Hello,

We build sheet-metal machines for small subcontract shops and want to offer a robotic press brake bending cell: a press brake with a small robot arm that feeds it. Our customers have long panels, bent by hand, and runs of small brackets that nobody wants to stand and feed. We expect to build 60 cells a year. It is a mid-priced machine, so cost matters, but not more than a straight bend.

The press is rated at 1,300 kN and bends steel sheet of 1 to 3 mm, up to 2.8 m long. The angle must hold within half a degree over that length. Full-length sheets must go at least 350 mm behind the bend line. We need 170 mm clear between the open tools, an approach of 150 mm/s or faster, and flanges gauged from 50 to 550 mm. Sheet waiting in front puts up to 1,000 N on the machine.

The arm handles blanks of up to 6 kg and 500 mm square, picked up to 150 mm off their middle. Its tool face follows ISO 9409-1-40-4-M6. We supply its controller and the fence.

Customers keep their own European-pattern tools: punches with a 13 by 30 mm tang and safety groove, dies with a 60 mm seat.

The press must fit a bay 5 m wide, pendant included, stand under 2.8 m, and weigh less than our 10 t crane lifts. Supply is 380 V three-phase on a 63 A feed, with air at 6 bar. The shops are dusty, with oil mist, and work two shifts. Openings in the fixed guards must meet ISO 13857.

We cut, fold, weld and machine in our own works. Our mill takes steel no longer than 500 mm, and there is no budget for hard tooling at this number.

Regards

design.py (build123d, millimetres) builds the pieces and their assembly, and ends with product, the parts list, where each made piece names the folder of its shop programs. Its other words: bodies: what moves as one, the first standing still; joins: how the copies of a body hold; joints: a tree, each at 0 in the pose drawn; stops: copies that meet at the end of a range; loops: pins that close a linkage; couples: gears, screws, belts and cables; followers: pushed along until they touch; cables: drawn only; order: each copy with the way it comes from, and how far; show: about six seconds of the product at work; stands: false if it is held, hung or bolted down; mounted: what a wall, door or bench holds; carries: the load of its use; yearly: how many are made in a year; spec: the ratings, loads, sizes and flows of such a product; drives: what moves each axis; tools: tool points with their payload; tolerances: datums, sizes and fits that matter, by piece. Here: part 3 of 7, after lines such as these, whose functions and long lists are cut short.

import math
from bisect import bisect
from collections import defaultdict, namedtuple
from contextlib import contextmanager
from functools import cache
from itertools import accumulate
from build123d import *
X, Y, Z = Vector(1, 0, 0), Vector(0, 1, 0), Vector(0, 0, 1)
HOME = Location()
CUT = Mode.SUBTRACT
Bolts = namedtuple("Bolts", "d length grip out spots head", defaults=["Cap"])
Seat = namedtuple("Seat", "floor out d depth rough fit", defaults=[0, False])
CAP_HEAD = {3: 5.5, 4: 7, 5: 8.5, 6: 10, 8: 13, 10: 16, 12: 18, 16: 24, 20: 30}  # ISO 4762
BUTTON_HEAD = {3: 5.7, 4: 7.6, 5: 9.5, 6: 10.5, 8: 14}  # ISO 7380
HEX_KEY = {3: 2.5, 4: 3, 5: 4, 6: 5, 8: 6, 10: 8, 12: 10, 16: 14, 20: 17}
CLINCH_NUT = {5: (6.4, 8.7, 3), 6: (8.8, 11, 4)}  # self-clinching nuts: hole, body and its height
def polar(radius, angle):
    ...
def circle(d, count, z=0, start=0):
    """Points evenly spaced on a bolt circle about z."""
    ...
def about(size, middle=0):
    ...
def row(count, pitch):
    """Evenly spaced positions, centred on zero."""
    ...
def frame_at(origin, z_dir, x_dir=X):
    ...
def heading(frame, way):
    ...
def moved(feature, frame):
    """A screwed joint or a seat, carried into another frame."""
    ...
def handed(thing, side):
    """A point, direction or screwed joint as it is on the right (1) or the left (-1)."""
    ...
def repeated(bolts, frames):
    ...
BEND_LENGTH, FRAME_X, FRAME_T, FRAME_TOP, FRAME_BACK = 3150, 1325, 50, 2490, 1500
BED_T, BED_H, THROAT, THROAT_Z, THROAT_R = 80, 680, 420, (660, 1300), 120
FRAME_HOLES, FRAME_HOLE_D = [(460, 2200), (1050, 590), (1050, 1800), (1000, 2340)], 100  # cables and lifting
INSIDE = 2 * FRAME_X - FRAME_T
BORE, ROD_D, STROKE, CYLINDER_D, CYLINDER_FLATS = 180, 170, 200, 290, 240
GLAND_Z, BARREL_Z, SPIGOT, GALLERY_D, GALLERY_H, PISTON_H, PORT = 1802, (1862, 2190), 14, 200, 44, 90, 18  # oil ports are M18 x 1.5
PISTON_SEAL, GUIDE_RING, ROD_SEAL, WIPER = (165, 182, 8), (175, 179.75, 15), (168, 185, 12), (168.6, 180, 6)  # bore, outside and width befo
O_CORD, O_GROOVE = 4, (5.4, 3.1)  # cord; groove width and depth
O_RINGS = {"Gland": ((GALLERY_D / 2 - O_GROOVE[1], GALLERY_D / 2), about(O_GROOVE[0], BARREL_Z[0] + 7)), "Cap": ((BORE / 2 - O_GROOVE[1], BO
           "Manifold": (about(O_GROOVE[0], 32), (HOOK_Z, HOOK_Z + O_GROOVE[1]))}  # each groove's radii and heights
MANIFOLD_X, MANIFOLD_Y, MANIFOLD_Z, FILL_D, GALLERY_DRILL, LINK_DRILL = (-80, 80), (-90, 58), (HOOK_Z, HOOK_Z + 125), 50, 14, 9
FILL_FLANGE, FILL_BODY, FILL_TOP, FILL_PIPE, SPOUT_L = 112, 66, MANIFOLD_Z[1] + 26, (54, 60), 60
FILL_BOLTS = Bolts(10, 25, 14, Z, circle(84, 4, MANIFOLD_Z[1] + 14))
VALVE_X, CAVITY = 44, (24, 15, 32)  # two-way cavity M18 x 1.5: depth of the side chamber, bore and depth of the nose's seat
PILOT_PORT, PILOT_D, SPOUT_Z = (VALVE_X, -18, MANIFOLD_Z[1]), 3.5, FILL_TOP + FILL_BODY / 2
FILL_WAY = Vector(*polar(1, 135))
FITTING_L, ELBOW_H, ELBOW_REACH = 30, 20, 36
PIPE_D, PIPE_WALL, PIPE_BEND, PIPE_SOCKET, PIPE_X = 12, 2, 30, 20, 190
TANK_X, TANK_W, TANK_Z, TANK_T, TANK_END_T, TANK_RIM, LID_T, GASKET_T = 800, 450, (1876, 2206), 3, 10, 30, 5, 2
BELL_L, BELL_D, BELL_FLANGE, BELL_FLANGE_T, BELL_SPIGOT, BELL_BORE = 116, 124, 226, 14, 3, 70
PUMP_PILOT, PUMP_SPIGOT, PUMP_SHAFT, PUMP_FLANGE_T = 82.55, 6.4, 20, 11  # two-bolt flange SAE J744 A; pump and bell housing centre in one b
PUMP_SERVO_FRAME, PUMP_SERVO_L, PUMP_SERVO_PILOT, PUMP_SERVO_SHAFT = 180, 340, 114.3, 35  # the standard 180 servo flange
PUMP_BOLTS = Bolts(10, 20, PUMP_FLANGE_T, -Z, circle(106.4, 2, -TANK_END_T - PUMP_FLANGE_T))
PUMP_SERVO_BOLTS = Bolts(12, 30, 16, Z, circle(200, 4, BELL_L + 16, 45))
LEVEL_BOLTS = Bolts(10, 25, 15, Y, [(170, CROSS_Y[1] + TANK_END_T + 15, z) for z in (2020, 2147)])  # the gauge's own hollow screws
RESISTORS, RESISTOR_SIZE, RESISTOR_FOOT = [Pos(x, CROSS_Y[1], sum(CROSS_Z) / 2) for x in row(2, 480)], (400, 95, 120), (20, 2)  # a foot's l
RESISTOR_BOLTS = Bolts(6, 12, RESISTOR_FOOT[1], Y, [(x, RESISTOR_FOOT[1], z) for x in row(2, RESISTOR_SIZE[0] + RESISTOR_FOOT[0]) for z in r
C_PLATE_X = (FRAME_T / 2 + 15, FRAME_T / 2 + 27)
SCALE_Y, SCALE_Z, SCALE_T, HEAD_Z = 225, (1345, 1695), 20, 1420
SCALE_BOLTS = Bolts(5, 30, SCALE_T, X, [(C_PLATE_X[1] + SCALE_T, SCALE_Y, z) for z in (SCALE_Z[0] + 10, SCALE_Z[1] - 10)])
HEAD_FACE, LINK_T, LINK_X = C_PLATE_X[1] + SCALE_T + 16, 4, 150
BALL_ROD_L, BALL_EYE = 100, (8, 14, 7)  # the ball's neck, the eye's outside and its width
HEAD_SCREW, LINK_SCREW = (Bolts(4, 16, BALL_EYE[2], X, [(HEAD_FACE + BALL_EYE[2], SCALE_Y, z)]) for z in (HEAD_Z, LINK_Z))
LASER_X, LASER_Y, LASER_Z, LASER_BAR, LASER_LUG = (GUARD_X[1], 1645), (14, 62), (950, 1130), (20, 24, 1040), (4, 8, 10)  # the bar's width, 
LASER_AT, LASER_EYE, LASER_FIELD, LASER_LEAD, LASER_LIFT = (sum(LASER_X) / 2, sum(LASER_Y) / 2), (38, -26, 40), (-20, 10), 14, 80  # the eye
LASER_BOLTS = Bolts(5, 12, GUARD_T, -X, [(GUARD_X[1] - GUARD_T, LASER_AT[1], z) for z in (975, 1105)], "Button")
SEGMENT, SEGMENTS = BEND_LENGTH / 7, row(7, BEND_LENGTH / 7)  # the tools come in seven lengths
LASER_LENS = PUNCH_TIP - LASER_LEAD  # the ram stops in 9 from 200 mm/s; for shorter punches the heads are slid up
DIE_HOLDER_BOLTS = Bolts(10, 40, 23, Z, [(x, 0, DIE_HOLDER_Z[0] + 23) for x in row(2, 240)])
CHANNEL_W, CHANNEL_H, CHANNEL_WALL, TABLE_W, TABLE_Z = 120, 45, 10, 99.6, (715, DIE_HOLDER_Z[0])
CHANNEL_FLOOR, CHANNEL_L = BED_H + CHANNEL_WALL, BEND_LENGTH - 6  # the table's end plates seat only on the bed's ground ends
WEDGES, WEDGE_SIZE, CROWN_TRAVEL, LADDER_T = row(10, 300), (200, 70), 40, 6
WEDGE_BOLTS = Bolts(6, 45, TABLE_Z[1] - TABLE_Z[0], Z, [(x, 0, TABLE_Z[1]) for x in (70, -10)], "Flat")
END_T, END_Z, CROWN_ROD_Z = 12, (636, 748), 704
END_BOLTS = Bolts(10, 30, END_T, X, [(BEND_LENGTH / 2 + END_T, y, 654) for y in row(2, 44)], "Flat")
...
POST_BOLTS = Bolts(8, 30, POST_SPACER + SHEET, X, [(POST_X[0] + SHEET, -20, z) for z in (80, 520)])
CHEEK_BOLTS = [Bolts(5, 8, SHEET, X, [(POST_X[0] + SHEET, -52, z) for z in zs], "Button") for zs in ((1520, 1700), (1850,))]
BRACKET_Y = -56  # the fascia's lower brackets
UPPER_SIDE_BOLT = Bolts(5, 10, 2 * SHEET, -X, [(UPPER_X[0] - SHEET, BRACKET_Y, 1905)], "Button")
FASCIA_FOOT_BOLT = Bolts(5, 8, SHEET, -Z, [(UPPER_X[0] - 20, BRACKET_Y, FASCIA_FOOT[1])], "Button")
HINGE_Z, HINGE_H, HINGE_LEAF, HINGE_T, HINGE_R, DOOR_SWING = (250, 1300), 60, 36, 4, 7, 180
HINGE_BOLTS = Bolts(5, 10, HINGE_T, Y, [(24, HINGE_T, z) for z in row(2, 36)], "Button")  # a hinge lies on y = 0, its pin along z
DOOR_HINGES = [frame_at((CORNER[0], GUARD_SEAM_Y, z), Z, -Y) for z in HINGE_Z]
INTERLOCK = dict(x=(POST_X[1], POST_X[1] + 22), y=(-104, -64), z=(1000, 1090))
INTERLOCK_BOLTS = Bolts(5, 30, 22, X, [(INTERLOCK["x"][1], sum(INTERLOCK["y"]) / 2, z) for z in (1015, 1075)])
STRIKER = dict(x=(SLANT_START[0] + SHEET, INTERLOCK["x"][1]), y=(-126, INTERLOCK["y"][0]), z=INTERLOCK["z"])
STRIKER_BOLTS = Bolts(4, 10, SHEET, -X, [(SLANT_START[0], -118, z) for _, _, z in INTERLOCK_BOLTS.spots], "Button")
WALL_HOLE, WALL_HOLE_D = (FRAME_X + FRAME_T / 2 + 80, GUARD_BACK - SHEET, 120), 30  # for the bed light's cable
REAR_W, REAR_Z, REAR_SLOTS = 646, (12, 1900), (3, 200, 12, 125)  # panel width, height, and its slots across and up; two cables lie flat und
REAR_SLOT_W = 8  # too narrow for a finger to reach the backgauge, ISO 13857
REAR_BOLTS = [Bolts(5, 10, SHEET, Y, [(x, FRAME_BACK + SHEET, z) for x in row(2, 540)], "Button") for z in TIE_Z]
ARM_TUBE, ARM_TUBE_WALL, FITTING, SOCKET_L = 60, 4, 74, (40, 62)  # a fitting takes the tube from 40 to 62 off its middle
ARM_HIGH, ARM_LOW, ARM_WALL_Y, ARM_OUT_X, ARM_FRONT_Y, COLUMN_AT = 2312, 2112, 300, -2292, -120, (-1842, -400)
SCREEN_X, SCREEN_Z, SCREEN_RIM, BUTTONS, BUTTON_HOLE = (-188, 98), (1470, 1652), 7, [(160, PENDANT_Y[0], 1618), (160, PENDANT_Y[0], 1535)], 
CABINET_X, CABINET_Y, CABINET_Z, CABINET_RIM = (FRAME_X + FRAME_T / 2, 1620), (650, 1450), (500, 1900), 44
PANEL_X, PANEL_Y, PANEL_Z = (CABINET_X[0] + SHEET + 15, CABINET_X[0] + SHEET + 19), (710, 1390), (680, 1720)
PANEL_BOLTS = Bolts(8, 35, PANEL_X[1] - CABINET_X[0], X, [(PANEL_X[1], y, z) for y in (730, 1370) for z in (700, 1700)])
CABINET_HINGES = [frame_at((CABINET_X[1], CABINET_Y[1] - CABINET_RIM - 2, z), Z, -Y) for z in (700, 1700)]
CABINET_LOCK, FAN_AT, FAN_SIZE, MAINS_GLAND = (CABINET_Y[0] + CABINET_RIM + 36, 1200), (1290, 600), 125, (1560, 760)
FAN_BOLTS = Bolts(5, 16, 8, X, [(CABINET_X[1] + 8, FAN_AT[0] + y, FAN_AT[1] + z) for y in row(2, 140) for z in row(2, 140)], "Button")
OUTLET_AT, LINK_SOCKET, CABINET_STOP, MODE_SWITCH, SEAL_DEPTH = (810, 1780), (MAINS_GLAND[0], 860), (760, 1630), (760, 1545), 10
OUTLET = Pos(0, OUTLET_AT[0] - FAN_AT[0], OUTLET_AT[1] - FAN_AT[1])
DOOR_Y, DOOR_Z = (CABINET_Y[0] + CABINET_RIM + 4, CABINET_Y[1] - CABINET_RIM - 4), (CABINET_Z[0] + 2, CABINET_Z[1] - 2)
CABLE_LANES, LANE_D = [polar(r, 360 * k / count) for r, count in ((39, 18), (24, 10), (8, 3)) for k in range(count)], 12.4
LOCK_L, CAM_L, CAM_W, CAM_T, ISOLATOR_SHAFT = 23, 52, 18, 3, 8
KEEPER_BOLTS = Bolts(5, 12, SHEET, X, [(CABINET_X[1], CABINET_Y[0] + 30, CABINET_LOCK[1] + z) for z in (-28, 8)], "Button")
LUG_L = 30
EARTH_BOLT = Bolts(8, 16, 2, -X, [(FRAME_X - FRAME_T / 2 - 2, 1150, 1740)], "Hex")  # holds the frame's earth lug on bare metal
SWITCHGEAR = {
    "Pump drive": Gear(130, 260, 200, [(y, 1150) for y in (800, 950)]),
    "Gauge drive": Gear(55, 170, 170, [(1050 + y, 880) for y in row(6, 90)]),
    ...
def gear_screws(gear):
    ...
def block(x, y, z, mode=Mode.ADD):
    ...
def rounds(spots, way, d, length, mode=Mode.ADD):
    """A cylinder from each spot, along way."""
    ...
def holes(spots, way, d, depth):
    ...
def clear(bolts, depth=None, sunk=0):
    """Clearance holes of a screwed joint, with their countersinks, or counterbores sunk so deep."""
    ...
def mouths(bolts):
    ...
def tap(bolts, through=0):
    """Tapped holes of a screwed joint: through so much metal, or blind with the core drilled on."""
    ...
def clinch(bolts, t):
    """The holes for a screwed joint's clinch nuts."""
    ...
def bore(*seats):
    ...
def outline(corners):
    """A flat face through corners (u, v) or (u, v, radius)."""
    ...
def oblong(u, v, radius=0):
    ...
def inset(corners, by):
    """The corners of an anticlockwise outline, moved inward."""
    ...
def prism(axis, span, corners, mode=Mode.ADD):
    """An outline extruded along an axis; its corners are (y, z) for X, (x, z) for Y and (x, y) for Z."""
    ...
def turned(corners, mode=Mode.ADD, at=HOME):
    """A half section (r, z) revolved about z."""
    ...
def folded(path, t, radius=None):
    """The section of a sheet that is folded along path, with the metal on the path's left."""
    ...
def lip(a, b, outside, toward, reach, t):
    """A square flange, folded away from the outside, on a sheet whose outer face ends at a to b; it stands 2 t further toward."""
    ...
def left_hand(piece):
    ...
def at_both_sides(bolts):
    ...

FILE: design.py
def make_wedge_ladder():
    z = (CHANNEL_FLOOR, CHANNEL_FLOOR + LADDER_T)
    with BuildPart() as ladder:
        block((-BEND_LENGTH / 2, LADDER_END), about(CHANNEL_W - 2 * CHANNEL_WALL - 0.6), z)
        for x in WEDGES:
            block(about(WEDGE_SIZE[0] + 0.6, x), about(WEDGE_SIZE[1] + 0.6), z, CUT)
    return ladder.part


def make_ladder_lug():
    with BuildPart() as lug:
        block(LUG_X, about(LUG_W), (CHANNEL_FLOOR + LADDER_T, 2 * CROWN_ROD_Z - CHANNEL_FLOOR - LADDER_T))
        holes([(LUG_X[0], 0, CROWN_ROD_Z)], X, 8, LUG_X[1] - LUG_X[0])
    return lug.part


def make_crowning_wedge(rise):
    """It hangs under z = 0, thick end toward +x; the lower ones lie the other way up."""
    (length, width), mean = WEDGE_SIZE, (TABLE_Z[0] - CHANNEL_FLOOR) / 2
    with BuildPart() as wedge:
        prism("Y", about(width), [(-length / 2, 0), (-length / 2, rise / 2 - mean), (length / 2, -rise / 2 - mean), (length / 2, 0)])
        tap(moved(WEDGE_BOLTS, Pos(0, 0, -TABLE_Z[0])), through=2 * mean)
    return wedge.part


def make_table():
    with BuildPart() as table:
        block(about(BEND_LENGTH - 0.6), about(TABLE_W), TABLE_Z)
        clear(repeated(WEDGE_BOLTS, [Pos(x, 0, 0) for x in WEDGES]))
        tap(repeated(DIE_HOLDER_BOLTS, [Pos(x, 0, 0) for x in SEGMENTS]))
    return table.part


def make_table_end():
    with BuildPart() as end:
        block((BEND_LENGTH / 2, BEND_LENGTH / 2 + END_T), about(TABLE_W - 19.6), END_Z)
        holes([(BEND_LENGTH / 2, 0, CROWN_ROD_Z)], X, 13, END_T)
        clear(END_BOLTS)
        clear(ACTUATOR_BOLTS)
    return end.part


# ======== Sheet supports


def carriage_screws(grip, frames):
    """The four screws of each carriage, through a plate on its top."""
    pattern = Bolts(6, 5 * math.floor((grip + 8) / 5), grip, Z, [(x, y, RAIL_STACK + grip) for x in row(2, CARRIAGE[3]) for y in row(2, CARRIAGE[3])])
    return repeated(pattern, frames)._replace(out=heading(frames[0], Z))


SUPPORT_SLIDERS = [frame_at((x, -BED_T / 2, SUPPORT_RAIL_Z), -Y) for x in SUPPORT_CARRIAGES]
LIFT_RAILS, LIFT_SLIDERS = ([frame_at((x, SUPPORT_FACE, z), -Y, Z) for x in row(2, 2 * LIFT_RAIL_X)] for z in (LIFT_RAIL_Z, LIFT_Z))


def make_front_rail():
    with BuildPart() as rail:
        block(about(BEND_LENGTH), (-BED_T / 2 - FRONT_T, -BED_T / 2), FRONT_Z)
        holes([(x, -BED_T / 2, INDEX_Z) for x in INDEX_X], -Y, INDEX_D, FRONT_T)
        clear(FRONT_BOLTS)
    return rail.part


def make_support_plate():
    with BuildPart() as plate:
        prism("Y", (SUPPORT_FACE, SUPPORT_BACK), oblong(about(SUPPORT_PLATE_W), SUPPORT_PLATE_Z, 6))
        clear(carriage_screws(SUPPORT_PLATE_T, SUPPORT_SLIDERS))
        holes([(0, SUPPORT_FACE, INDEX_Z)], Y, 20, SUPPORT_PLATE_T)
        tap(rail_screws(LIFT_RAIL_L, LIFT_RAILS), through=SUPPORT_PLATE_T)
        clear(LIFT_JACK_BOLTS)
        clear(HEEL_BOLTS)
    return plate.part


def make_support_heel():
    with BuildPart() as heel:
        block(about(HEEL_SIZE[0]), (SUPPORT_BACK, -BED_T / 2 - HEEL_PLAY), about(HEEL_SIZE[1], HEEL_Z))
        tap(HEEL_BOLTS)
    return heel.part


def make_support_web():
    with BuildPart() as web:
        block(about(SHROUD_INSIDE), WEB_Y, (WEB_FOOT, SHELF_Z[0]))
        clear(carriage_screws(SUPPORT_PLATE_T, LIFT_SLIDERS))
        clear(LIFT_SLIDE_BOLTS)
    return web.part


SHROUD = [(CHEEK_BACK, SHROUD_FOOT[1]), SHROUD_FOOT, (SHROUD_FRONT, SHROUD_KNEE), (SHROUD_FRONT, SHELF_Z[0] - SHEET), (SHROUD_FRONT - 32, SHELF_Z[0] - SHEET)]


def make_support_cheek():
    inner = inset([(y, z, 20) for y, z in SHROUD[::-1]], SHEET)
    with BuildPart() as cheek:
        prism("X", about(CHEEK_T), [(CHEEK_BACK, SHROUD_FOOT[1] + SHEET), (CHEEK_BACK, SHELF_Z[0]), (SHROUD_FRONT + SHEET, SHELF_Z[0]), inner[2], inner[3]])
        tap(SHROUD_BOLTS[0]._replace(spots=[(0, *SHROUD_BOLTS[0].spots[0][1:])]))
    return cheek.part


def make_support_shroud():
    with BuildPart() as shroud:
        prism("X", about(SHROUD_W), folded(SHROUD[::-1], SHEET))
        block(about(LIFT_JACK[0] + 8), (SUPPORT_FACE - LIFT_JACK[1] - 4, SUPPORT_FACE), about(10, SHROUD_FOOT[1]), CUT)  # for the jack
        for bolts in SHROUD_BOLTS:
            clear(bolts)
    return shroud.part


def make_support_shelf():
    with BuildPart() as shelf:
        prism("Z", SHELF_Z, oblong(about(SHELF_W), SHELF_Y, SHELF_CORNER))
        fillet(shelf.edges().group_by(Axis.Z)[-1], SHELF_EDGE)
        tap(SHROUD_BOLTS[1])
    return shelf.part


# ======== Backgauge


def rail_screws(length, frames):
    """The screws of a rail that lies along each frame's x."""
    pattern = Bolts(6, 25, RAIL_H - 9, Z, [(x, 0, RAIL_H - 9) for x in row(int((length - 16) // RAIL_PITCH) + 1, RAIL_PITCH)])
    return repeated(pattern, frames)._replace(out=heading(frames[0], Z))


Z_RAIL = Pos(0, 0, BEAM_Z[1])
Z_SLIDERS = [Pos(x, y, BEAM_Z[1]) for y in BEAM_Y for x in row(2, 2 * RAIL_X)]
X_RAILS = [frame_at((x, sum(X_ENDS) / 2, X_RAIL_Z), Z, Y) for x in row(2, 2 * RAIL_X)]
X_SLIDERS = [frame_at((x, y, X_RAIL_Z), Z, Y) for x in row(2, 2 * RAIL_X) for y in row(2, SADDLE_SPREAD)]
R_RAILS = [frame_at((x, -PLATE_T / 2, R_RAIL_Z), -Y, Z) for x in row(2, 2 * RAIL_X)]
R_SLIDERS = [frame_at((x, -PLATE_T / 2, 0), -Y, Z) for x in row(2, 2 * RAIL_X)]
END_BLOCKS = [Pos(0, X_ENDS[0] - PLATE_T / 2, 0), Pos(0, X_ENDS[1] + PLATE_T / 2, 0)]
FLOATING_SEAT = Seat((0, PLATE_T / 2 - SCREW_BEARING[2], X_SCREW_Z), Y, SCREW_BEARING[1], SCREW_BEARING[2], 36, True)


def buffer_stud(spot, out):
    return Bolts(6, 10, 0, out, [spot])


Z_BUFFERS = [buffer_stud((side * TOWER_W / 2, BEAM_Y[0], TOWER_Z + PLATE_T / 2), X * side) for side in (1, -1)]
X_BUFFERS = [buffer_stud((0, way * PLATE_T / 2, SADDLE_Z + PLATE_T / 2), Y * way) for way in (1, -1)]


def make_gauge_beam():
    with BuildPart() as beam:
        block(about(INSIDE - 2 * BEAM_SHIM[2]), about(BEAM_W), BEAM_Z)
        clear(RACK_BOLTS)
        for bolts in (*at_both_sides(BEAM_BOLTS), rail_screws(Z_RAIL_L, [Z_RAIL]), Z_STOP_BOLTS, handed(Z_STOP_BOLTS, -1)):
            tap(bolts)
    return beam.part


def make_z_stop():
    with BuildPart() as stop:
        block((Z_STOP_X, Z_STOP_X + 40), about(BEAM_W), (BEAM_Z[1], X_RAIL_Z))
        clear(Z_STOP_BOLTS)
    return stop.part

def make_tower_base():
    with BuildPart() as base:
        prism("Z", (TOWER_Z, X_RAIL_Z), oblong(about(TOWER_W), TOWER_Y, 10))
        holes([(0, PINION_Y, TOWER_Z)], Z, PINION_D + 6, PLATE_T)
        prism("Z", (TOWER_Z, X_RAIL_Z), oblong(about(CHAIN_HOLE[0]), CHAIN_HOLE[1], 12), CUT)
        clear(carriage_screws(PLATE_T, Z_SLIDERS))
        clear(repeated(END_BLOCK_BOLTS, END_BLOCKS))
        tap(rail_screws(X_RAIL_L, X_RAILS), through=PLATE_T)
        tap(Z_MOTOR_BOLTS, through=PLATE_T)
        for stud in Z_BUFFERS:
            tap(stud)
    return base.part


def end_block(buffer):
    block(about(END_BLOCK_W), about(PLATE_T), (X_RAIL_Z, END_BLOCK_TOP))
    holes([(0, -PLATE_T / 2, X_SCREW_Z)], Y, 36, PLATE_T)
    tap(END_BLOCK_BOLTS)
    tap(buffer, through=PLATE_T)


def make_front_block():
    with BuildPart() as piece:
        end_block(X_BUFFERS[0])
        bore(FLOATING_SEAT)
    return piece.part


def make_rear_block():
    with BuildPart() as piece:
        end_block(X_BUFFERS[1])
        clear(moved(HOUSING_BOLTS, END_BLOCKS[1].inverse() * X_DRIVE))
    return piece.part


def make_drive_housing():
    with BuildPart() as housing:
        block(about(HOUSING), about(HOUSING), (0, HOUSING_L))
        bore(*HOUSING_SEATS)
        holes([(HOUSING / 2, 0, z) for z in (COUPLING[1] + 7, COUPLING[2] - 7)], -X, 13, HOUSING / 2)  # for the key, to each of the coupling's hubs
        tap(HOUSING_BOLTS)
        tap(moved(GAUGE_SERVO.bolts, GAUGE_MOTOR))
    return housing.part


def make_saddle():
    with BuildPart() as saddle:
        prism("Z", (SADDLE_Z, SADDLE_Z + PLATE_T), oblong(about(SADDLE_W), about(SADDLE_L), 4))
        for side in (1, -1):
            tap(handed(CHEEK_TO_SADDLE, side))
        clear(carriage_screws(PLATE_T, X_SLIDERS))
        clear(COLUMN_BOLTS)
    return saddle.part


COLUMN_SLOT = oblong(about(SLOT_W), (R_LOW - NUT_ARM_T / 2, R_LOW + R_TRAVEL + NUT_ARM_T / 2), 7)
X_NUT_SEAT = moved(Seat((0, 0, -PLATE_T), Z, NUT_D, PLATE_T, 0, True), X_NUT)
R_NUT_SEAT = moved(Seat((0, 0, -NUT_ARM_T), Z, NUT_D, NUT_ARM_T, 0, True), R_NUT)


def make_tower_column():
    with BuildPart() as column:
        block(about(COLUMN_W), about(PLATE_T), (SADDLE_Z + PLATE_T, COLUMN_TOP))
        prism("Y", about(PLATE_T), COLUMN_SLOT, CUT)
        bore(X_NUT_SEAT)
        for bolts in (moved(NUT_BOLTS, X_NUT), rail_screws(R_RAIL_L, R_RAILS)):
            tap(bolts, through=PLATE_T)
        for bolts in (COLUMN_BOLTS, TOP_PLATE_BOLTS, CHEEK_TO_COLUMN, handed(CHEEK_TO_COLUMN, -1)):
            tap(bolts)
    return column.part


def make_column_cheek():
    with BuildPart() as cheek:
        prism("X", (COLUMN_W / 2, COLUMN_W / 2 + COLUMN_CHEEK_T), COLUMN_CHEEK)
        clear(CHEEK_TO_COLUMN)
        clear(CHEEK_TO_SADDLE)
        tap(TOWER_COVER_BOLTS, through=COLUMN_CHEEK_T)
    return cheek.part


def make_column_top():
    with BuildPart() as top:
        block(about(END_BLOCK_W), (-PLATE_T / 2, R_SCREW_Y + HOUSING / 2 + 5), (COLUMN_TOP, COLUMN_TOP + PLATE_T))
        holes([(0, R_SCREW_Y, COLUMN_TOP)], Z, 36, PLATE_T)
        clear(TOP_PLATE_BOLTS)
        clear(moved(HOUSING_BOLTS, R_DRIVE))
    return top.part


def make_finger_slide():
    with BuildPart() as slide:
        prism("Y", (R_SLIDE_FACE - PLATE_T, R_SLIDE_FACE), oblong(about(COLUMN_W), R_SLIDE_SPAN, 10))
        clear(carriage_screws(PLATE_T, R_SLIDERS))
        clear(NUT_ARM_BOLTS)
        tap(FINGER_ARM_BOLTS)
    return slide.part


def make_nut_arm():
    with BuildPart() as arm:
        block(about(NUT_ARM_W), (R_SLIDE_FACE, R_SCREW_Y + 35), about(NUT_ARM_T))
        bore(R_NUT_SEAT)
        tap(moved(NUT_BOLTS, R_NUT), through=NUT_ARM_T)
        tap(NUT_ARM_BOLTS)
    return arm.part


def make_finger_arm():
    width, length, height = FINGER_ARM
    with BuildPart() as arm:
        block(about(width), (R_SLIDE_FACE - length, R_SLIDE_FACE), (R_SLIDE_SPAN[1], R_SLIDE_SPAN[1] + height))
        clear(FINGER_ARM_BOLTS)
        tap(GAUGE_FINGER_BOLTS, through=height)
    return arm.part


GAUGE_TIP = R_SLIDE_FACE - FINGER_ARM[1] - GAUGE_FINGER[3]


def make_gauge_finger():
    width, length, height, _, step = GAUGE_FINGER
    with BuildPart() as finger:
        block(about(width), (GAUGE_TIP, GAUGE_TIP + length), (FINGER_TOP - height, FINGER_TOP))
        block(about(width), (GAUGE_TIP, GAUGE_TIP + FINGER_REST), (FINGER_TOP - step, FINGER_TOP), CUT)
        clear(GAUGE_FINGER_BOLTS, sunk=9)
    return finger.part


def make_tower_cover():
    half, front = COLUMN_W / 2 + COLUMN_CHEEK_T + SHEET, PLATE_T / 2 + 4
    with BuildPart() as cover:
        prism("Z", TOWER_COVER_Z, folded([(half, front), (half, TOWER_COVER_BACK), (-half, TOWER_COVER_BACK), (-half, front)], SHEET))
        for side in (1, -1):
            clear(handed(TOWER_COVER_BOLTS, side))
    return cover.part


def make_chain_tray():
    with BuildPart() as tray:
        prism("X", about(TRAY_L), folded(TRAY, SHEET, LONG_BEND_R))
        clinch(TRAY_BOLTS, SHEET)
    return tray.part


# ======== Bought drive parts


def rail_section(play):
    w, n, h = RAIL_W / 2 + play, RAIL_WAIST / 2 + play, RAIL_H
    right = [(w, -play), (w, h * 0.45), (n, h * 0.58), (n, h * 0.68), (w, h * 0.8), (w, h + play)]
    return right + [(-y, z) for y, z in right[::-1]]


def make_rail(length):
    with BuildPart() as rail:
        prism("X", about(length), rail_section(0))
        clear(rail_screws(length, [HOME]), sunk=9)
    return rail.part


SUPPORT_RAIL = frame_at((0, -BED_T / 2, SUPPORT_RAIL_Z), -Y)


def make_support_rail():
    with BuildPart() as rail:
        prism("X", about(SUPPORT_RAIL_L), rail_section(0))
        tap(moved(SUPPORT_RAIL_BOLTS, SUPPORT_RAIL.inverse()))
    return rail.part


CARRIAGE_TAPS = Bolts(6, 8.5, 0, Z, [(x, y, RAIL_STACK) for x in row(2, CARRIAGE[3]) for y in row(2, CARRIAGE[3])])


def make_carriage():
    length, width, steel, _ = CARRIAGE
    with BuildPart() as carriage:
        block(about(steel), about(width), (5.5, RAIL_STACK))
        block(about(length), about(width - 1.5), (5.5, RAIL_STACK - 2))  # end caps with their wipers
        prism("X", about(length), rail_section(0.15), CUT)
        tap(CARRIAGE_TAPS)
    return carriage.part


def make_rack():
    with BuildPart() as rack:
        block(about(RACK_L), RACK_Y, RACK_Z)
        tap(RACK_BOLTS)
    return rack.part


def make_z_motor():
    with BuildPart() as motor:
        prism("Z", (X_RAIL_Z, X_RAIL_Z + 8), oblong(about(86), about(86, PINION_Y), 8))
        rounds([(0, PINION_Y, X_RAIL_Z + 8)], Z, 68, 70)  # the planetary stage
        prism("Z", (X_RAIL_Z + 78, X_RAIL_Z + 200), oblong(about(60), about(60, PINION_Y), 7))
        holes([(0, PINION_Y, X_RAIL_Z)], Z, 16.1, 40)
        clear(Z_MOTOR_BOLTS)
    return motor.part


def make_z_shaft():
    with BuildPart() as shaft:
        rounds([(0, PINION_Y, RACK_Z[0])], Z, 16, X_RAIL_Z + 39.9 - RACK_Z[0])
    return shaft.part


def ring(inside, outside, width):
    return round_piece(oblong((inside / 2, outside / 2), (0, width)))


def make_guide_ring_half():
    with BuildPart() as half:
        add(ring(*GUIDE_RING))
        block((-BORE, 1), about(2 * BORE), (0, GUIDE_RING[2]), CUT)
    return half.part


def inner_ring(size):
    return ring(size[0], size[0] + 0.32 * (size[1] - size[0]), size[2])


def outer_ring(size):
    inside, outside, width = size
    track, rim = inside / 2 + 0.16 * (outside - inside) + 0.05, outside / 2 - 0.16 * (outside - inside)
    return round_piece([(track, 0.3), (rim, 0.3), (rim, 0), (outside / 2, 0), (outside / 2, width), (rim, width), (rim, width - 0.3), (track, width - 0.3)])


def make_ball_screw(length, journal):
    end, thread_end, tip = SCREW_END
    with BuildPart() as screw:
        rounds([(0, 0, -length)], Z, SCREW_D, length)
        rounds([(0, 0, -length - journal)], Z, SCREW_BEARING[0], length + journal + thread_end)
        rounds([(0, 0, 0)], Z, end, tip)
    return screw.part


def make_ball_nut():
    d, flats, thick = NUT_FLANGE
    with BuildPart() as nut:
        rounds([(0, 0, 0)], Z, d, thick)
        block(about(d), about(flats), (0, thick), Mode.INTERSECT)
        rounds([(0, 0, 0)], -Z, NUT_D - 0.03, NUT_L - thick)
        holes([(0, 0, thick)], -Z, SCREW_D + 0.4, NUT_L)
        clear(NUT_BOLTS)
    return nut.part


def make_coupling(d, length, first, second):
    return round_piece([(first / 2, 0), (d / 2, 0), (d / 2, length), (second / 2, length), (second / 2, 0.44 * length), (first / 2, 0.44 * length)])


def make_buffer():
    with BuildPart() as buffer:
        rounds([(0, 0, 0)], Z, *BUFFER)
        rounds([(0, 0, 0)], -Z, 6, 10)
    return buffer.part


def make_pump():
    with BuildPart() as pump:
        prism("Z", (-TANK_END_T - PUMP_FLANGE_T, -TANK_END_T), oblong(about(132), about(96), 40))
        prism("Z", (-150, -TANK_END_T - PUMP_FLANGE_T), oblong(about(84), about(110), 20))
        rounds([(0, 0, -TANK_END_T)], Z, PUMP_PILOT - 0.04, PUMP_SPIGOT)
        rounds([(0, 0, -TANK_END_T)], Z, PUMP_SHAFT, 54)
        for z in (-60, -115):
            rounds([(0, 55, z)], Y, 40, 50)  # suction strainers with their check valves
        clear(PUMP_BOLTS)
    return pump.part


def make_pump_motor():
    with BuildPart() as motor:
        prism("Z", (BELL_L, BELL_L + 16), oblong(about(PUMP_SERVO_FRAME), about(PUMP_SERVO_FRAME), 16))
        prism("Z", (BELL_L + 16, BELL_L + PUMP_SERVO_L - 50), [polar(88, 22.5 + 45 * k) for k in range(8)])
        rounds([(0, 0, BELL_L + PUMP_SERVO_L - 50)], Z, 120, 50)  # the encoder
        block(about(70), (-110, -80), (BELL_L + 150, BELL_L + 230))  # the terminal box
        rounds([(0, 0, BELL_L)], -Z, PUMP_SERVO_PILOT - 0.04, 3)
        rounds([(0, 0, BELL_L)], -Z, PUMP_SERVO_SHAFT, 64)
        clear(PUMP_SERVO_BOLTS)
    return motor.part


def make_fill_valve():
    top = MANIFOLD_Z[1]
    with BuildPart() as valve:
        rounds([(0, 0, top)], Z, FILL_FLANGE, FILL_BOLTS.grip)
        rounds([(0, 0, top)], Z, FILL_BODY, FILL_TOP - top)
        holes([(0, 0, top)], Z, FILL_D, 8)
        holes([(0, 0, FILL_TOP)], -Z, FILL_PIPE[1], 10)
        holes([PILOT_PORT], Z, PILOT_D, 10)
        clear(FILL_BOLTS)
    return valve.part


def make_fill_elbow():
    with BuildPart() as elbow:
        rounds([(0, 0, FILL_TOP)], Z, FILL_BODY, FILL_BODY - 1)
        rounds([(0, 0, FILL_TOP)], -Z, FILL_PIPE[1] - 0.04, 10)
        rounds([(0, 0, SPOUT_Z)], FILL_WAY, FILL_PIPE[1], SPOUT_L)
        holes([(0, 0, FILL_TOP - 10)], Z, FILL_PIPE[0], FILL_BODY + 5)
        holes([(0, 0, SPOUT_Z)], FILL_WAY, FILL_D, SPOUT_L)
    return elbow.part


def screw_in(hexagon, *steps):
    """A part with an M18 x 1.5 stub below z = 0, a hexagon, and round steps (d, length) above it."""
    with BuildPart() as part:
        rounds([(0, 0, 0)], -Z, PORT, 12)
        with BuildSketch():
            RegularPolygon(hexagon / 2, 6, major_radius=False)
        extrude(amount=8)
        for (d, length), z in zip(steps, accumulate((8, *(s[1] for s in steps)))):
            rounds([(0, 0, z)], Z, d, length)
    return part.part


def make_cartridge(*steps):
    """A valve whose nose parts the end of its cavity from the side chamber."""
    chamber, nose, floor = CAVITY
    with BuildPart() as valve:
        add(screw_in(24, *steps))
        rounds([(0, 0, 0)], -Z, nose - 2, chamber)
        rounds([(0, 0, -chamber)], -Z, nose - 0.04, floor - chamber - 1)
    return valve.part


def make_hose_fitting(stub=12):
    with BuildPart() as fitting:
        add(screw_in(24, (21, FITTING_L - 8)))
        rounds([(0, 0, 0)], -Z, PORT, stub)
        holes([(0, 0, -stub)], Z, 10.5, FITTING_L + stub)
    return fitting.part


def make_pipe_fitting():
    with BuildPart() as fitting:
        add(make_hose_fitting())
        holes([(0, 0, FITTING_L)], -Z, PIPE_D, PIPE_SOCKET)
    return fitting.part


def make_hose_elbow():
    with BuildPart() as elbow:
        add(screw_in(24, (24, FITTING_L - 6)))
        rounds([(0, 0, ELBOW_H)], X, 20, ELBOW_REACH)
        holes([(0, 0, -12)], Z, 11, ELBOW_H + 18)
        holes([(0, 0, ELBOW_H)], X, 10.5, ELBOW_REACH)
    return elbow.part


def make_grease_nipple():
    with BuildPart() as nipple:
        rounds([(0, 0, 0)], -Z, 6, 5)
        prism("Z", (0, 4), circle(8, 6))
        turned([(0, 4), (2.2, 4), (2.2, 6.5), (3.25, 8), (2, 10.5), (0, 10.5)])
    return nipple.part


def make_level_gauge():
    (x, y, low), (_, _, high) = LEVEL_BOLTS.spots
    with BuildPart() as gauge:
        prism("Y", (y - LEVEL_BOLTS.grip, y), oblong(about(32, x), (low - 16, high + 16), 14))
        clear(LEVEL_BOLTS)
    return gauge.part


def make_o_ring(name):
    """At its free size, on the floor of its groove."""
    (inner, outer), (low, high) = O_RINGS[name]
    on_face = name == "Manifold"
    with BuildPart() as o_ring:
        with Locations((0, 0, high - O_CORD / 2 if on_face else (low + high) / 2)):
            Torus((inner + outer) / 2 if on_face else inner + O_CORD / 2, O_CORD / 2)
    return o_ring.part


def make_scale():
    with BuildPart() as scale_body:
        block((C_PLATE_X[1], C_PLATE_X[1] + SCALE_T), about(32, SCALE_Y), SCALE_Z)
        block((C_PLATE_X[1] + 8, C_PLATE_X[1] + SCALE_T), about(10, SCALE_Y), (SCALE_Z[0] + 25, SCALE_Z[1] - 25), CUT)
        clear(SCALE_BOLTS)
    return scale_body.part


def make_scale_head():
    with BuildPart() as head:
        block((C_PLATE_X[1] + SCALE_T + 0.5, HEAD_FACE), about(28, SCALE_Y), about(60, HEAD_Z))
        block((C_PLATE_X[1] + 9, HEAD_FACE - 14), about(9.6, SCALE_Y), about(40, HEAD_Z))
        tap(HEAD_SCREW)
    return head.part


def make_ball_rod():
    (neck, eye, width), ends = BALL_EYE, mouths(LINK_SCREW) + mouths(HEAD_SCREW)
    with BuildPart() as rod:
        rounds(ends, X, neck, width)
        rounds([end + X for end in ends], X, eye, width - 2)
        rounds([ends[0] + X * width / 2], Z, HEAD_SCREW.d, BALL_ROD_L)
        holes(ends, X, HEAD_SCREW.d + 0.1, width)
    return rod.part


def laser_slide(play, travel, mode):
    """The head's bar and its stop lug; with play and travel, the room for them."""
    (x, y), (width, depth, top), (out, wide, high) = LASER_AT, LASER_BAR, LASER_LUG
    block(about(width + 2 * play, x), about(depth + 2 * play, y), (LASER_LENS, top + travel), mode)
    block(about(wide + 2 * play, x), (y, y + depth / 2 + out + play), (top - high, top + travel), mode)


LASER_TAPS = LASER_BOLTS, moved(handed(LASER_BOLTS, -1), Pos(sum(LASER_X), 0, 0))


def make_laser_holder():
    with BuildPart() as holder:
        prism("Z", LASER_Z, oblong(LASER_X, LASER_Y, 4))
        laser_slide(0.1, LASER_LIFT, CUT)
        holes([(*LASER_AT, LASER_Z[1])], -Z, 10, 12)  # for the cable
        for bolts in LASER_TAPS:
            tap(bolts)
    return holder.part


def make_laser_head():
    (x, y), (width, front, height) = LASER_AT, LASER_EYE
    with BuildPart() as head:
        laser_slide(0, 0, Mode.ADD)
        prism("X", about(width, x), oblong((front, y + LASER_BAR[1] / 2 + 4), about(height, LASER_LENS), 4))
        for face in about(width, x):
            block(about(2, face), LASER_FIELD, about(10, LASER_LENS), CUT)  # the window
    return head.part


ACTUATOR_X = BEND_LENGTH / 2 + END_T


def make_crowning_actuator():
    with BuildPart() as actuator:
        prism("X", (ACTUATOR_X, ACTUATOR_X + 200), oblong(about(56), (674, 742), 8))
        rounds([(ACTUATOR_X + 110, 52, CROWN_ROD_Z)], X, 52, 90)  # its motor
        holes([(ACTUATOR_X, 0, CROWN_ROD_Z)], X, 12.1, 100)
        tap(ACTUATOR_BOLTS)
    return actuator.part


def make_actuator_rod():
    with BuildPart() as rod:
        rounds([(LUG_X[1], 0, CROWN_ROD_Z)], X, 12, ACTUATOR_X + 60 - LUG_X[1])
        rounds([(LUG_X[1], 0, CROWN_ROD_Z)], -X, 8, 16)
    return rod.part


DETENT_Y = -BED_T / 2 - FRONT_T - DETENT_BALL / 2 + DETENT_DROP


def make_detent_body():
    with BuildPart() as body:
        rounds([(0, SUPPORT_FACE - 2, INDEX_Z)], Y, 20, DETENT_Y + 1.5 - SUPPORT_FACE + 2)
        holes([(0, DETENT_Y - DETENT_BALL / 2 - DETENT_DROP - 0.1, INDEX_Z)], Y, DETENT_BALL + 0.1, DETENT_BALL)
    return body.part


def make_detent_ball():
    with BuildPart() as ball:
        with Locations((0, DETENT_Y, INDEX_Z)):
            Sphere(DETENT_BALL / 2)
    return ball.part


def make_support_jack():
    (width, depth), foot = LIFT_JACK, LIFT_JACK_Z[0]
    front = SUPPORT_FACE - depth
    with BuildPart() as jack:
        block(about(width), (front, SUPPORT_FACE), LIFT_JACK_Z)
        block(about(12), (front, front + 12), (LIFT_Z - LIFT_SLIDE_H / 2, LIFT_Z + LIFT_SLIDE_H / 2 + SUPPORT_LIFT), CUT)
        prism("Z", (foot - 10, foot), [(x, y + front + depth / 2) for x, y, _ in circle(15, 6)])  # the spindle's end, for a ratchet
        tap(LIFT_JACK_BOLTS)
    return jack.part


def make_jack_slide():
    (width, depth), z = LIFT_JACK, about(LIFT_SLIDE_H, LIFT_Z)
    front = SUPPORT_FACE - depth
    with BuildPart() as slide:
        block(about(width), (WEB_Y[1], front - 0.1), z)
        block(about(11.8), (WEB_Y[1], front + 11.9), z)
        tap(LIFT_SLIDE_BOLTS)
    return slide.part


def make_screw(head, d, length):
    """ISO 4762, 7380, 10642, 4017 or 4026, its shank toward -z."""
    with BuildPart() as screw:
        shank = [(0, -length), (d / 2 - 0.1 * d, -length), (d / 2, 0.1 * d - length)]
        top = {"Cap": d, "Button": 0.55 * d, "Hex": 0.625 * d}.get(head, 0)
        if head == "Cap":
            turned([*shank, (d / 2, 0), (CAP_HEAD[d] / 2, 0), (CAP_HEAD[d] / 2, 0.9 * d), (0.45 * CAP_HEAD[d], d), (0, d)])
        elif head == "Button":
            turned([*shank, (d / 2, 0), (BUTTON_HEAD[d] / 2, 0), (BUTTON_HEAD[d] / 2, 0.15 * d), (0.55 * d, top), (0, top)])
        elif head == "Flat":
            turned([*shank, (d / 2, -0.62 * d), (1.12 * d, 0), (0, 0)])
        else:
            turned([*shank, (d / 2, 0), (0, 0)])
        with BuildSketch(Plane.XY.offset(top)):
            RegularPolygon(0.75 * d if head == "Hex" else HEX_KEY[d] * (0.5 if head == "Cap" else 0.36), 6, major_radius=False)
        extrude(amount=-top if head == "Hex" else -0.4 * d, mode=Mode.ADD if head == "Hex" else CUT)
    return screw.part


# ======== Covers


def make_guard_roof():
    with BuildPart() as roof:
        prism("Z", (FRAME_TOP, ROOF_Z), ROOF)
        clear(ROOF_BOLTS)
        clear(WALL_TOP_BOLTS)
        for bolts in (FASCIA_BOLTS, UPPER_BOLTS, POST_CAP_BOLTS, HOOD_BOLTS):
            tap(bolts, through=ROOF_T)
    return roof.part


def make_fascia():
    with BuildPart() as fascia:
        prism("X", about(2 * UPPER_X[0] - 4), folded([(FASCIA_FACE + 75, TOP), (FASCIA_FACE, TOP), (FASCIA_FACE, FASCIA_KNEE), FASCIA_FOOT, (COVER_BACK, FASCIA_FOOT[1])], SHEET, LONG_BEND_R))
        for side in (1, -1):
            clear(handed(FASCIA_BOLTS, side))
            clear(handed(FASCIA_FOOT_BOLT, side))
    return fascia.part


def make_fascia_bracket():
    x, z = UPPER_X[0], FASCIA_FOOT[1] + SHEET
    with BuildPart() as bracket:
        prism("Y", about(28, BRACKET_Y), folded([(x - 34, z), (x, z), (x, z + 38)], SHEET))
        clinch(FASCIA_FOOT_BOLT, SHEET)
        clear(UPPER_SIDE_BOLT)
    return bracket.part


def upper_edge(x):
    return UPPER_LOW + (UPPER_X[1] - x) * math.tan(math.radians(UPPER_SLOPE))


def bar_frames(side):
    """The amber bars: x along each, z out of the cover, from the sheet's inner face."""
    along, up = polar(1, -side * UPPER_SLOPE)
    return [frame_at((side * BAR_X, UPPER_FACE + SHEET, z), -Y, Vector(along, 0, up)) for z in BAR_Z]


def make_right_upper_cover():
    inner, outer, face, shallow = UPPER_X[0] + BEND, UPPER_X[1] - BEND, UPPER_FACE, LOWER_FACE - UPPER_FACE - 2
    corners = [Vector(x, face, z) for x, z in ((inner, upper_edge(inner) + BEND), (outer, upper_edge(outer) + BEND), (outer, TOP - BEND), (inner, TOP - BEND))]
    slope = (corners[1] - corners[0]).normalized()
    with BuildPart() as cover:
        prism("Y", (face, face + SHEET), [(c.X, c.Z) for c in corners])
        lip(corners[0] + slope * 12, corners[1] - slope * 12, -Y, Y.cross(slope), shallow, SHEET)
        lip(corners[1] + Z, corners[2] - Z * BEND, -Y, X, shallow - 6, SHEET)
        lip(corners[2] - X, corners[3] + X, -Y, Z, 54, SHEET)
        lip(corners[3] - Z * BEND, corners[0] + Z, -Y, -X, COVER_BACK - face, SHEET)
        for bar in bar_frames(1):
            extrude(bar * outline(oblong(about(BAR_SIZE[0] + 1), about(BAR_SIZE[1] + 1), 4.5)), SHEET, dir=-Y, mode=CUT)
        clear(UPPER_BOLTS)
        clear(UPPER_SIDE_BOLT)
    return cover.part


def make_left_upper_cover():
    return left_hand(make_right_upper_cover())


def make_amber_lens():
    with BuildPart() as lens:
        block(about(LENS_FLANGE[0]), about(LENS_FLANGE[1]), (-LENS_T, 0))
        prism("Z", (0, SHEET + 2), oblong(about(BAR_SIZE[0]), about(BAR_SIZE[1]), 4))
        prism("Z", (-LENS_T, LENS_POCKET[2] - LENS_T), oblong(about(LENS_POCKET[0]), about(LENS_POCKET[1]), 6), CUT)
        tap(BOARD_BOLTS, through=LENS_T)
    return lens.part


def make_amber_board():
    with BuildPart() as board:
        block(about(BOARD_SIZE[0]), about(BOARD_SIZE[1]), (0, BOARD_T))
        holes([(x, y, 0) for x, y, _ in BOARD_BOLTS.spots], Z, 3.2, BOARD_T)
    return board.part


LOWER_COVER = [(LOWER_FACE, LOWER_TOP), (LOWER_FACE, LOWER_KNEE), LOWER_FOOT]


def make_lower_cover():
    with BuildPart() as cover:
        prism("X", about(LOWER_X[1] - LOWER_X[0] - 2 * SHEET), folded(LOWER_COVER, SHEET))
    return cover.part


def make_lower_cheek():
    with BuildPart() as cheek:
        prism("X", (0, SHEET), [*LOWER_COVER[:2], (*LOWER_FOOT, BEND), (COVER_BACK, LOWER_FOOT[1]), (COVER_BACK, LOWER_TOP)])
        holes([(0, y, z) for bolts in (*CHEEK_BOLTS, UPPER_SIDE_BOLT) for _, y, z in bolts.spots], X, CLINCH_NUT[5][0], SHEET)
    return cheek.part


POST = [(POST_X[0], POST_BACKS[0]), (POST_X[0], POST_FACE), (POST_X[1], POST_FACE), (POST_X[1], POST_BACKS[1])]


def make_right_post():
    with BuildPart() as post:
        prism("Z", (0, POST_SEAM), folded(POST, SHEET))
        block(about(10, POST_X[0]), (-32, 0), (668, 748), CUT)  # for the crowning drive
        block(about(10, POST_X[0]), (LASER_FIELD[0] - 4, 0), (LASER_LENS - 12, LASER_LENS + LASER_LIFT + STROKE + 12), CUT)  # for the guard's beam
        for bolts in (POST_BOLTS, CHEEK_BOLTS[0]):
            clear(bolts, depth=SHEET)
        clinch(INTERLOCK_BOLTS, SHEET)
        holes(STRIKER_BOLTS.spots, -X, 14, 2 * SHEET)  # room for the heads
    return post.part


def make_left_post():
    return left_hand(make_right_post())


def make_right_post_cap():
    with BuildPart() as cap:
        prism("Z", (POST_SEAM + 1, TOP - 2 * BEND), folded(POST, SHEET))
        block((POST_X[0] + BEND + 1, POST_X[1] - BEND - 1), (POST_FACE, POST_FACE + SHEET), (TOP - 2 * BEND, TOP - BEND))
        lip((POST_X[0] + BEND + 1, POST_FACE, TOP - BEND), (POST_X[1] - BEND - 1, POST_FACE, TOP - BEND), -Y, Z, 38, SHEET)
        clear(POST_CAP_BOLTS)
        clear(CHEEK_BOLTS[1])
    return cap.part


def make_left_post_cap():
    return left_hand(make_right_post_cap())

SLANT_L = (Vector(*CORNER) - Vector(*SLANT_START)).length
SLANT_PLANE = Plane((*SLANT_START, 0), x_dir=SLANT, z_dir=SLANT.cross(Z))


def seam_cut(z_far, gap):
    """Takes away all that lies beyond the sloping seam between hood and door."""
    seam = [(-10, POST_SEAM + gap), (8, POST_SEAM + gap), (SLANT_L - 4, HOOD_CORNER_Z + gap), (SLANT_L + 400, HOOD_CORNER_Z + gap)]
    extrude(SLANT_PLANE.offset(5) * outline([*seam, (SLANT_L + 400, z_far), (-10, z_far)]), 500, dir=-SLANT_PLANE.z_dir, mode=CUT)


def hood(*windows):
    side_end = (CORNER[0], GUARD_SEAM_Y - 2)
    with BuildPart() as piece:
        prism("Z", (HOOD_CORNER_Z - 10, TOP - BEND), folded([SLANT_START, CORNER, side_end], SHEET))
        seam_cut(0, 2)
        lip((*on_slant(50), TOP - BEND), (*on_slant(SLANT_L - 30), TOP - BEND), SLANT_PLANE.z_dir, Z, 34, SHEET)
        lip((CORNER[0], CORNER[1] + 30, TOP - BEND), (*side_end, TOP - BEND), X, Z, 34, SHEET)
        clear(HOOD_BOLTS)
        for window in windows:
            prism("X", about(20, CORNER[0]), window, CUT)
    return piece.part


def make_right_hood():
    return hood()


def make_left_hood():
    return left_hand(hood(oblong(about(ARM_TUBE + 4, ARM_WALL_Y), about(ARM_TUBE + 4, ARM_HIGH), 6)))


def hinge_screws(hinges, leaf):
    """The screws of the moving (1) or the fixed (-1) leaves."""
    return repeated(handed(HINGE_BOLTS, leaf), hinges)._replace(out=heading(hinges[0], Y))


def make_right_door():
    with BuildPart() as door:
        prism("Z", (DOOR_SILL, POST_SEAM + 10), folded([(SLANT_START[0], SLANT_START[1] + 40), SLANT_START, CORNER, (CORNER[0], GUARD_SEAM_Y - 2)], SHEET))
        seam_cut(TOP, -2)
        block((POST_X[1], POST_X[1] + 6), (POST_FACE, 0), (POST_SEAM - 30, TOP), CUT)  # the return flange ends lower
        extrude(SLANT_PLANE.offset(5) * outline(oblong((-10, 12), (POST_SEAM - 30, TOP))), 25, dir=-SLANT_PLANE.z_dir, mode=CUT)
        clinch(hinge_screws(DOOR_HINGES, 1), SHEET)
        clear(STRIKER_BOLTS)
    return door.part


def make_left_door():
    return left_hand(make_right_door())


def make_right_guard_wall():
    face = FRAME_X + FRAME_T / 2
    with BuildPart() as wall:
        prism("Z", (DOOR_SILL, FRAME_TOP - BEND), folded([(CORNER[0], GUARD_SEAM_Y + 2), (CORNER[0], GUARD_BACK), (face + SHEET, GUARD_BACK), (face + SHEET, GUARD_BACK + 44)], SHEET, LONG_BEND_R))
        lip((face + 30, GUARD_BACK, FRAME_TOP - BEND), (CORNER[0] - 30, GUARD_BACK, FRAME_TOP - BEND), Y, Z, 34, SHEET)
        clear(WALL_BOLTS)
        clinch(WALL_TOP_BOLTS, SHEET)
        clinch(hinge_screws(DOOR_HINGES, -1), SHEET)
        holes([WALL_HOLE], Y, WALL_HOLE_D, SHEET)
    return wall.part


def make_left_guard_wall():
    return left_hand(make_right_guard_wall())


def make_rear_panel():
    half, (across, pitch, up, step) = REAR_W / 2, REAR_SLOTS
    with BuildPart() as panel:
        prism("Z", REAR_Z, folded([(-half, FRAME_BACK + 24), (-half, FRAME_BACK), (half, FRAME_BACK), (half, FRAME_BACK + 24)], SHEET))
        with BuildSketch(Plane.XZ.offset(-FRAME_BACK)):
            with Locations((0, sum(REAR_Z) / 2)), GridLocations(pitch, step, across, up):
                SlotOverall(pitch - 50, REAR_SLOT_W)
        extrude(amount=-SHEET, mode=CUT)
        for bolts in REAR_BOLTS:
            clear(bolts)
    return panel.part


# ======== Cabinet


def make_cabinet_body():
    (back, front), (near, far) = CABINET_X, CABINET_Y
    with BuildPart() as body:
        prism("Z", CABINET_Z, folded([(front, far - CABINET_RIM), (front, far), (back, far), (back, near), (front, near), (front, near + CABINET_RIM)], SHEET))
        holes([(back, y, z) for y, z in FRAME_HOLES[1:3]], X, FRAME_HOLE_D, SHEET)
        clear(PANEL_BOLTS)
        clear(KEEPER_BOLTS)
        clinch(hinge_screws(CABINET_HINGES, -1), SHEET)
    return body.part


def make_cabinet_end():
    with BuildPart() as end:
        prism("Z", (0, SHEET), oblong(CABINET_X, CABINET_Y, BEND))
        holes([(*spot, 0) for spot in (MAINS_GLAND, LINK_SOCKET)], Z, 32.5, SHEET)
    return end.part


def make_cabinet_door():
    face = CABINET_X[1] - SHEET
    with BuildPart() as door:
        prism("Z", DOOR_Z, folded([(face - 20, DOOR_Y[0]), (face + SHEET, DOOR_Y[0]), (face + SHEET, DOOR_Y[1])], SHEET))
        clinch(hinge_screws(CABINET_HINGES, 1), SHEET)
        clinch(repeated(FAN_BOLTS, [HOME, OUTLET]), SHEET)
        holes([(face, *spot) for spot in (CABINET_LOCK, CABINET_STOP, MODE_SWITCH, *SWITCHGEAR["Isolator"].spots)], X, BUTTON_HOLE, SHEET)
        for y, z in (FAN_AT, OUTLET_AT):
            prism("X", (face, face + SHEET), oblong(about(FAN_SIZE, y), about(FAN_SIZE, z), 2), CUT)
    return door.part


def make_door_seal():
    """It is drawn free: the shut door squeezes it by a quarter."""
    x, opening = (CABINET_X[1] - SEAL_DEPTH, CABINET_X[1]), ((CABINET_Y[0] + CABINET_RIM, CABINET_Y[1] - CABINET_RIM), CABINET_Z)
    with BuildPart() as seal:
        block(x, *opening)
        block(x, *([edge + (edge - wall) / 3 for edge, wall in zip(*pair)] for pair in zip((DOOR_Y, DOOR_Z), opening)), CUT)
    return seal.part


def gear_places(gear):
    return [Pos(0, y, z) for y, z in gear.spots]


def make_cabinet_panel():
    with BuildPart() as panel:
        block(PANEL_X, PANEL_Y, PANEL_Z)
        clear(PANEL_BOLTS)
        for gear in SWITCHGEAR.values():
            tap(repeated(gear_screws(gear), gear_places(gear)), through=PANEL_X[1] - PANEL_X[0])
    return panel.part


def make_switchgear(name):
    gear, face = SWITCHGEAR[name], PANEL_X[1]
    with BuildPart() as unit:
        block((face, face + gear.depth - 10), about(gear.width), about(gear.height))
        block((face, face + 3), about(gear.width + 28 * (gear.width >= 200)), about(gear.height + 28 * (gear.width < 200)))
        for z in row(2, 0.6 * gear.height):  # its rows of terminals
            block((face + gear.depth - 10, face + gear.depth), about(0.8 * gear.width), about(0.2 * gear.height, z))
        if name == "Isolator":
            rounds([(face, 0, 0)], X, ISOLATOR_SHAFT, CABINET_X[1] - 12 - face)
        clear(gear_screws(gear))
    return unit.part


def make_braking_resistor():
    (length, depth, height), (foot, foot_t) = RESISTOR_SIZE, RESISTOR_FOOT
    with BuildPart() as resistor:
        block(about(length + 2 * foot), (0, foot_t), about(height))
        prism("X", about(length), [(0, -height / 2), (depth, -height / 2, 6), (depth, height / 2, 6), (0, height / 2)])
        clear(RESISTOR_BOLTS)
    return resistor.part


def make_filter_fan(depth=60):
    face = CABINET_X[1] - SHEET
    with BuildPart() as fan:
        block((face + SHEET, face + 10), about(FAN_SIZE + 30, FAN_AT[0]), about(FAN_SIZE + 30, FAN_AT[1]))
        prism("X", (face - depth, face + SHEET), oblong(about(FAN_SIZE - 1, FAN_AT[0]), about(FAN_SIZE - 1, FAN_AT[1]), 2))
        clear(FAN_BOLTS)
    return fan.part


def panel_unit(d, length, *front):
    """A unit for a round hole, along z out of the panel's face: its threaded body behind, and round steps (d, length) in front."""
    with BuildPart() as unit:
        rounds([(0, 0, 0)], -Z, d, length)
        for (step_d, step_l), z in zip(front, accumulate((0, *(s[1] for s in front)))):
            rounds([(0, 0, z)], Z, step_d, step_l)
    return unit.part


def make_isolator_handle():
    with BuildPart() as handle:
        add(panel_unit(22, 20, (64, 10)))
        block(about(56), about(16), (10, 34))
        holes([(0, 0, -20)], Z, ISOLATOR_SHAFT + 1.5, 12)
    return handle.part


def make_cabinet_lock():
    with BuildPart() as lock:
        add(panel_unit(22, LOCK_L, (28, 5)))
        holes([(0, 0, -LOCK_L)], Z, 12.1, LOCK_L + 5)
    return lock.part


def make_lock_cam():
    back = -LOCK_L - 0.1
    with BuildPart() as cam:
        prism("Z", (back - CAM_T, back), oblong((-CAM_W / 2, CAM_L), about(CAM_W), 4))
        rounds([(0, 0, back)], Z, 12, LOCK_L + 3)
    return cam.part


def make_door_keeper():
    """The cam turns in behind it, and the door's edge lands on its toe."""
    face, y, z = CABINET_X[1] - SHEET, CABINET_Y[0] + CABINET_RIM, CABINET_LOCK[1]
    with BuildPart() as keeper:
        block((CABINET_X[1] - LOCK_L, face), (y - 26, y - 2), (z - 40, z + 20))
        block((face - 26, face - 20), (y - 26, y + 10), (z - 40, z - 20))
        tap(KEEPER_BOLTS)
    return keeper.part


def make_earth_stud():
    with BuildPart() as stud:
        rounds([(0, 0, 0)], Z, 14, 3)
        rounds([(0, 0, 0)], Z, 6, 16)
        prism("Z", (5, 10), circle(11.5, 6))
    return stud.part


def make_earth_lug():
    with BuildPart() as lug:
        prism("Z", (0, EARTH_BOLT.grip), oblong((-8, LUG_L), about(16), 7))
        holes([(0, 0, 0)], Z, EARTH_BOLT.d + 0.4, EARTH_BOLT.grip)
    return lug.part


def make_panel_nut(d):
    with BuildPart() as nut:
        with BuildSketch():
            RegularPolygon(d / 2 + 3, 6, major_radius=False)
            Circle(d / 2, mode=CUT)
        extrude(amount=-5)
    return nut.part


def make_clinch_nut(d):
    """Its body stands on z = 0, the back of the sheet."""
    hole, body, height = CLINCH_NUT[d]
    return round_piece([(d / 2, -SHEET), (hole / 2, -SHEET), (hole / 2, 0), (body / 2, 0), (body / 2, height), (d / 2, height)])


def make_grommet(hole, wall):
    inner, seat, rim = hole / 2 - 2.5, hole / 2, hole / 2 + 2.5
    return round_piece([(inner, -2), (rim, -2), (rim, 0), (seat, 0), (seat, wall), (rim, wall), (rim, wall + 2), (inner, wall + 2)])


def make_cable_entry(hole, wall):
    """A grommet with a membrane, which each cable pierces at a place of its own."""
    with BuildPart() as entry:
        add(make_grommet(hole, wall))
        rounds([(0, 0, wall)], Z, hole, 2)
        holes([(x, y, wall) for x, y in CABLE_LANES], Z, LANE_D, 2)
    return entry.part


def make_mains_gland():
    return round_piece([(10, -12), (16, -12), (16, 0), (21, 0), (21, 8), (18, 8), (18, 28, 6), (10, 28)])


def make_hinge_leaf(side):
    """The fixed (-1) leaf has the pin and the outer knuckles, the moving (1) leaf the middle one."""
    with BuildPart() as leaf:
        block((0, side * HINGE_LEAF), (0, HINGE_T), about(HINGE_H))
        rounds([(0, HINGE_R, -HINGE_H / 2)], Z, 2 * HINGE_R, HINGE_H)
        if side < 0:
            block(about(2 * HINGE_R + 1), (0, 2 * HINGE_R), about(HINGE_H / 2 + 0.2), CUT)
            rounds([(0, HINGE_R, -HINGE_H / 2)], Z, 5.8, HINGE_H)
        else:
            for way in (1, -1):
                block(about(2 * HINGE_R + 1), (0, 2 * HINGE_R), (way * HINGE_H / 4, way * HINGE_H), CUT)
            holes([(0, HINGE_R, -HINGE_H / 2)], Z, 5.9, HINGE_H)
        clear(handed(HINGE_BOLTS, side))
    return leaf.part


def make_interlock():
    with BuildPart() as switch:
        block(**INTERLOCK)
        clear(INTERLOCK_BOLTS)
    return switch.part


def make_door_striker():
    with BuildPart() as striker:
        block(**STRIKER)
        tap(STRIKER_BOLTS)
    return striker.part


def make_light_strip(length, width, height):
    with BuildPart() as strip:
        prism("X", about(length), [(-width / 2, 0), (-width / 2, -height, width / 4), (width / 2, -height, width / 4), (width / 2, 0)])
    return strip.part


# ======== Pendant and pedal stand


def square(size, radius):
    return oblong(about(size), about(size), radius)


TUBE_OUT, TUBE_IN = square(ARM_TUBE, 8), square(ARM_TUBE - 2 * ARM_TUBE_WALL, 4)


def make_arm_tube(length):
    with BuildPart() as tube:
        prism("X", (0, length), TUBE_OUT)
        prism("X", (0, length), TUBE_IN, CUT)
    return tube.part


def socket(axis, way):
    """The hollow of an arm fitting: the tube's seat, and the way on for the cable."""
    prism(axis, sorted((way * SOCKET_L[0], way * SOCKET_L[1])), TUBE_OUT, CUT)
    prism(axis, sorted((-way * 24, way * SOCKET_L[0])), square(48, 4), CUT)


def make_arm_elbow(swivel=False):
    """It joins a tube along +x and one along -z; the swivel elbow has a round seat there instead."""
    half, end = FITTING / 2, SOCKET_L[1]
    with BuildPart() as elbow:
        prism("Y", about(FITTING), [(-half, -end), (half, -end), (half, -half, 8), (end, -half), (end, half), (-half, half, 24)])
        fillet([e for e in elbow.edges() if abs(abs(e.center().Y) - half) < 0.01 and e.center().X < end - 0.01 and e.center().Z > 0.01 - end], 6)
        socket("X", 1)
        if swivel:
            holes([(0, 0, -end)], Z, 56.1, end - SOCKET_L[0])
            holes([(0, 0, -end)], Z, 44, end)
        else:
            socket("Z", -1)
    return elbow.part


def make_swivel_sleeve():
    start = -SOCKET_L[1]
    with BuildPart() as sleeve:
        rounds([(0, 0, start - 0.1)], Z, 56, SOCKET_L[1] - SOCKET_L[0])
        prism("Z", (start - 2, start - 0.1), TUBE_OUT)
        prism("Z", (start - 40, start - 2), TUBE_IN)
        holes([(0, 0, start - 40)], Z, 42, 80)
    return sleeve.part
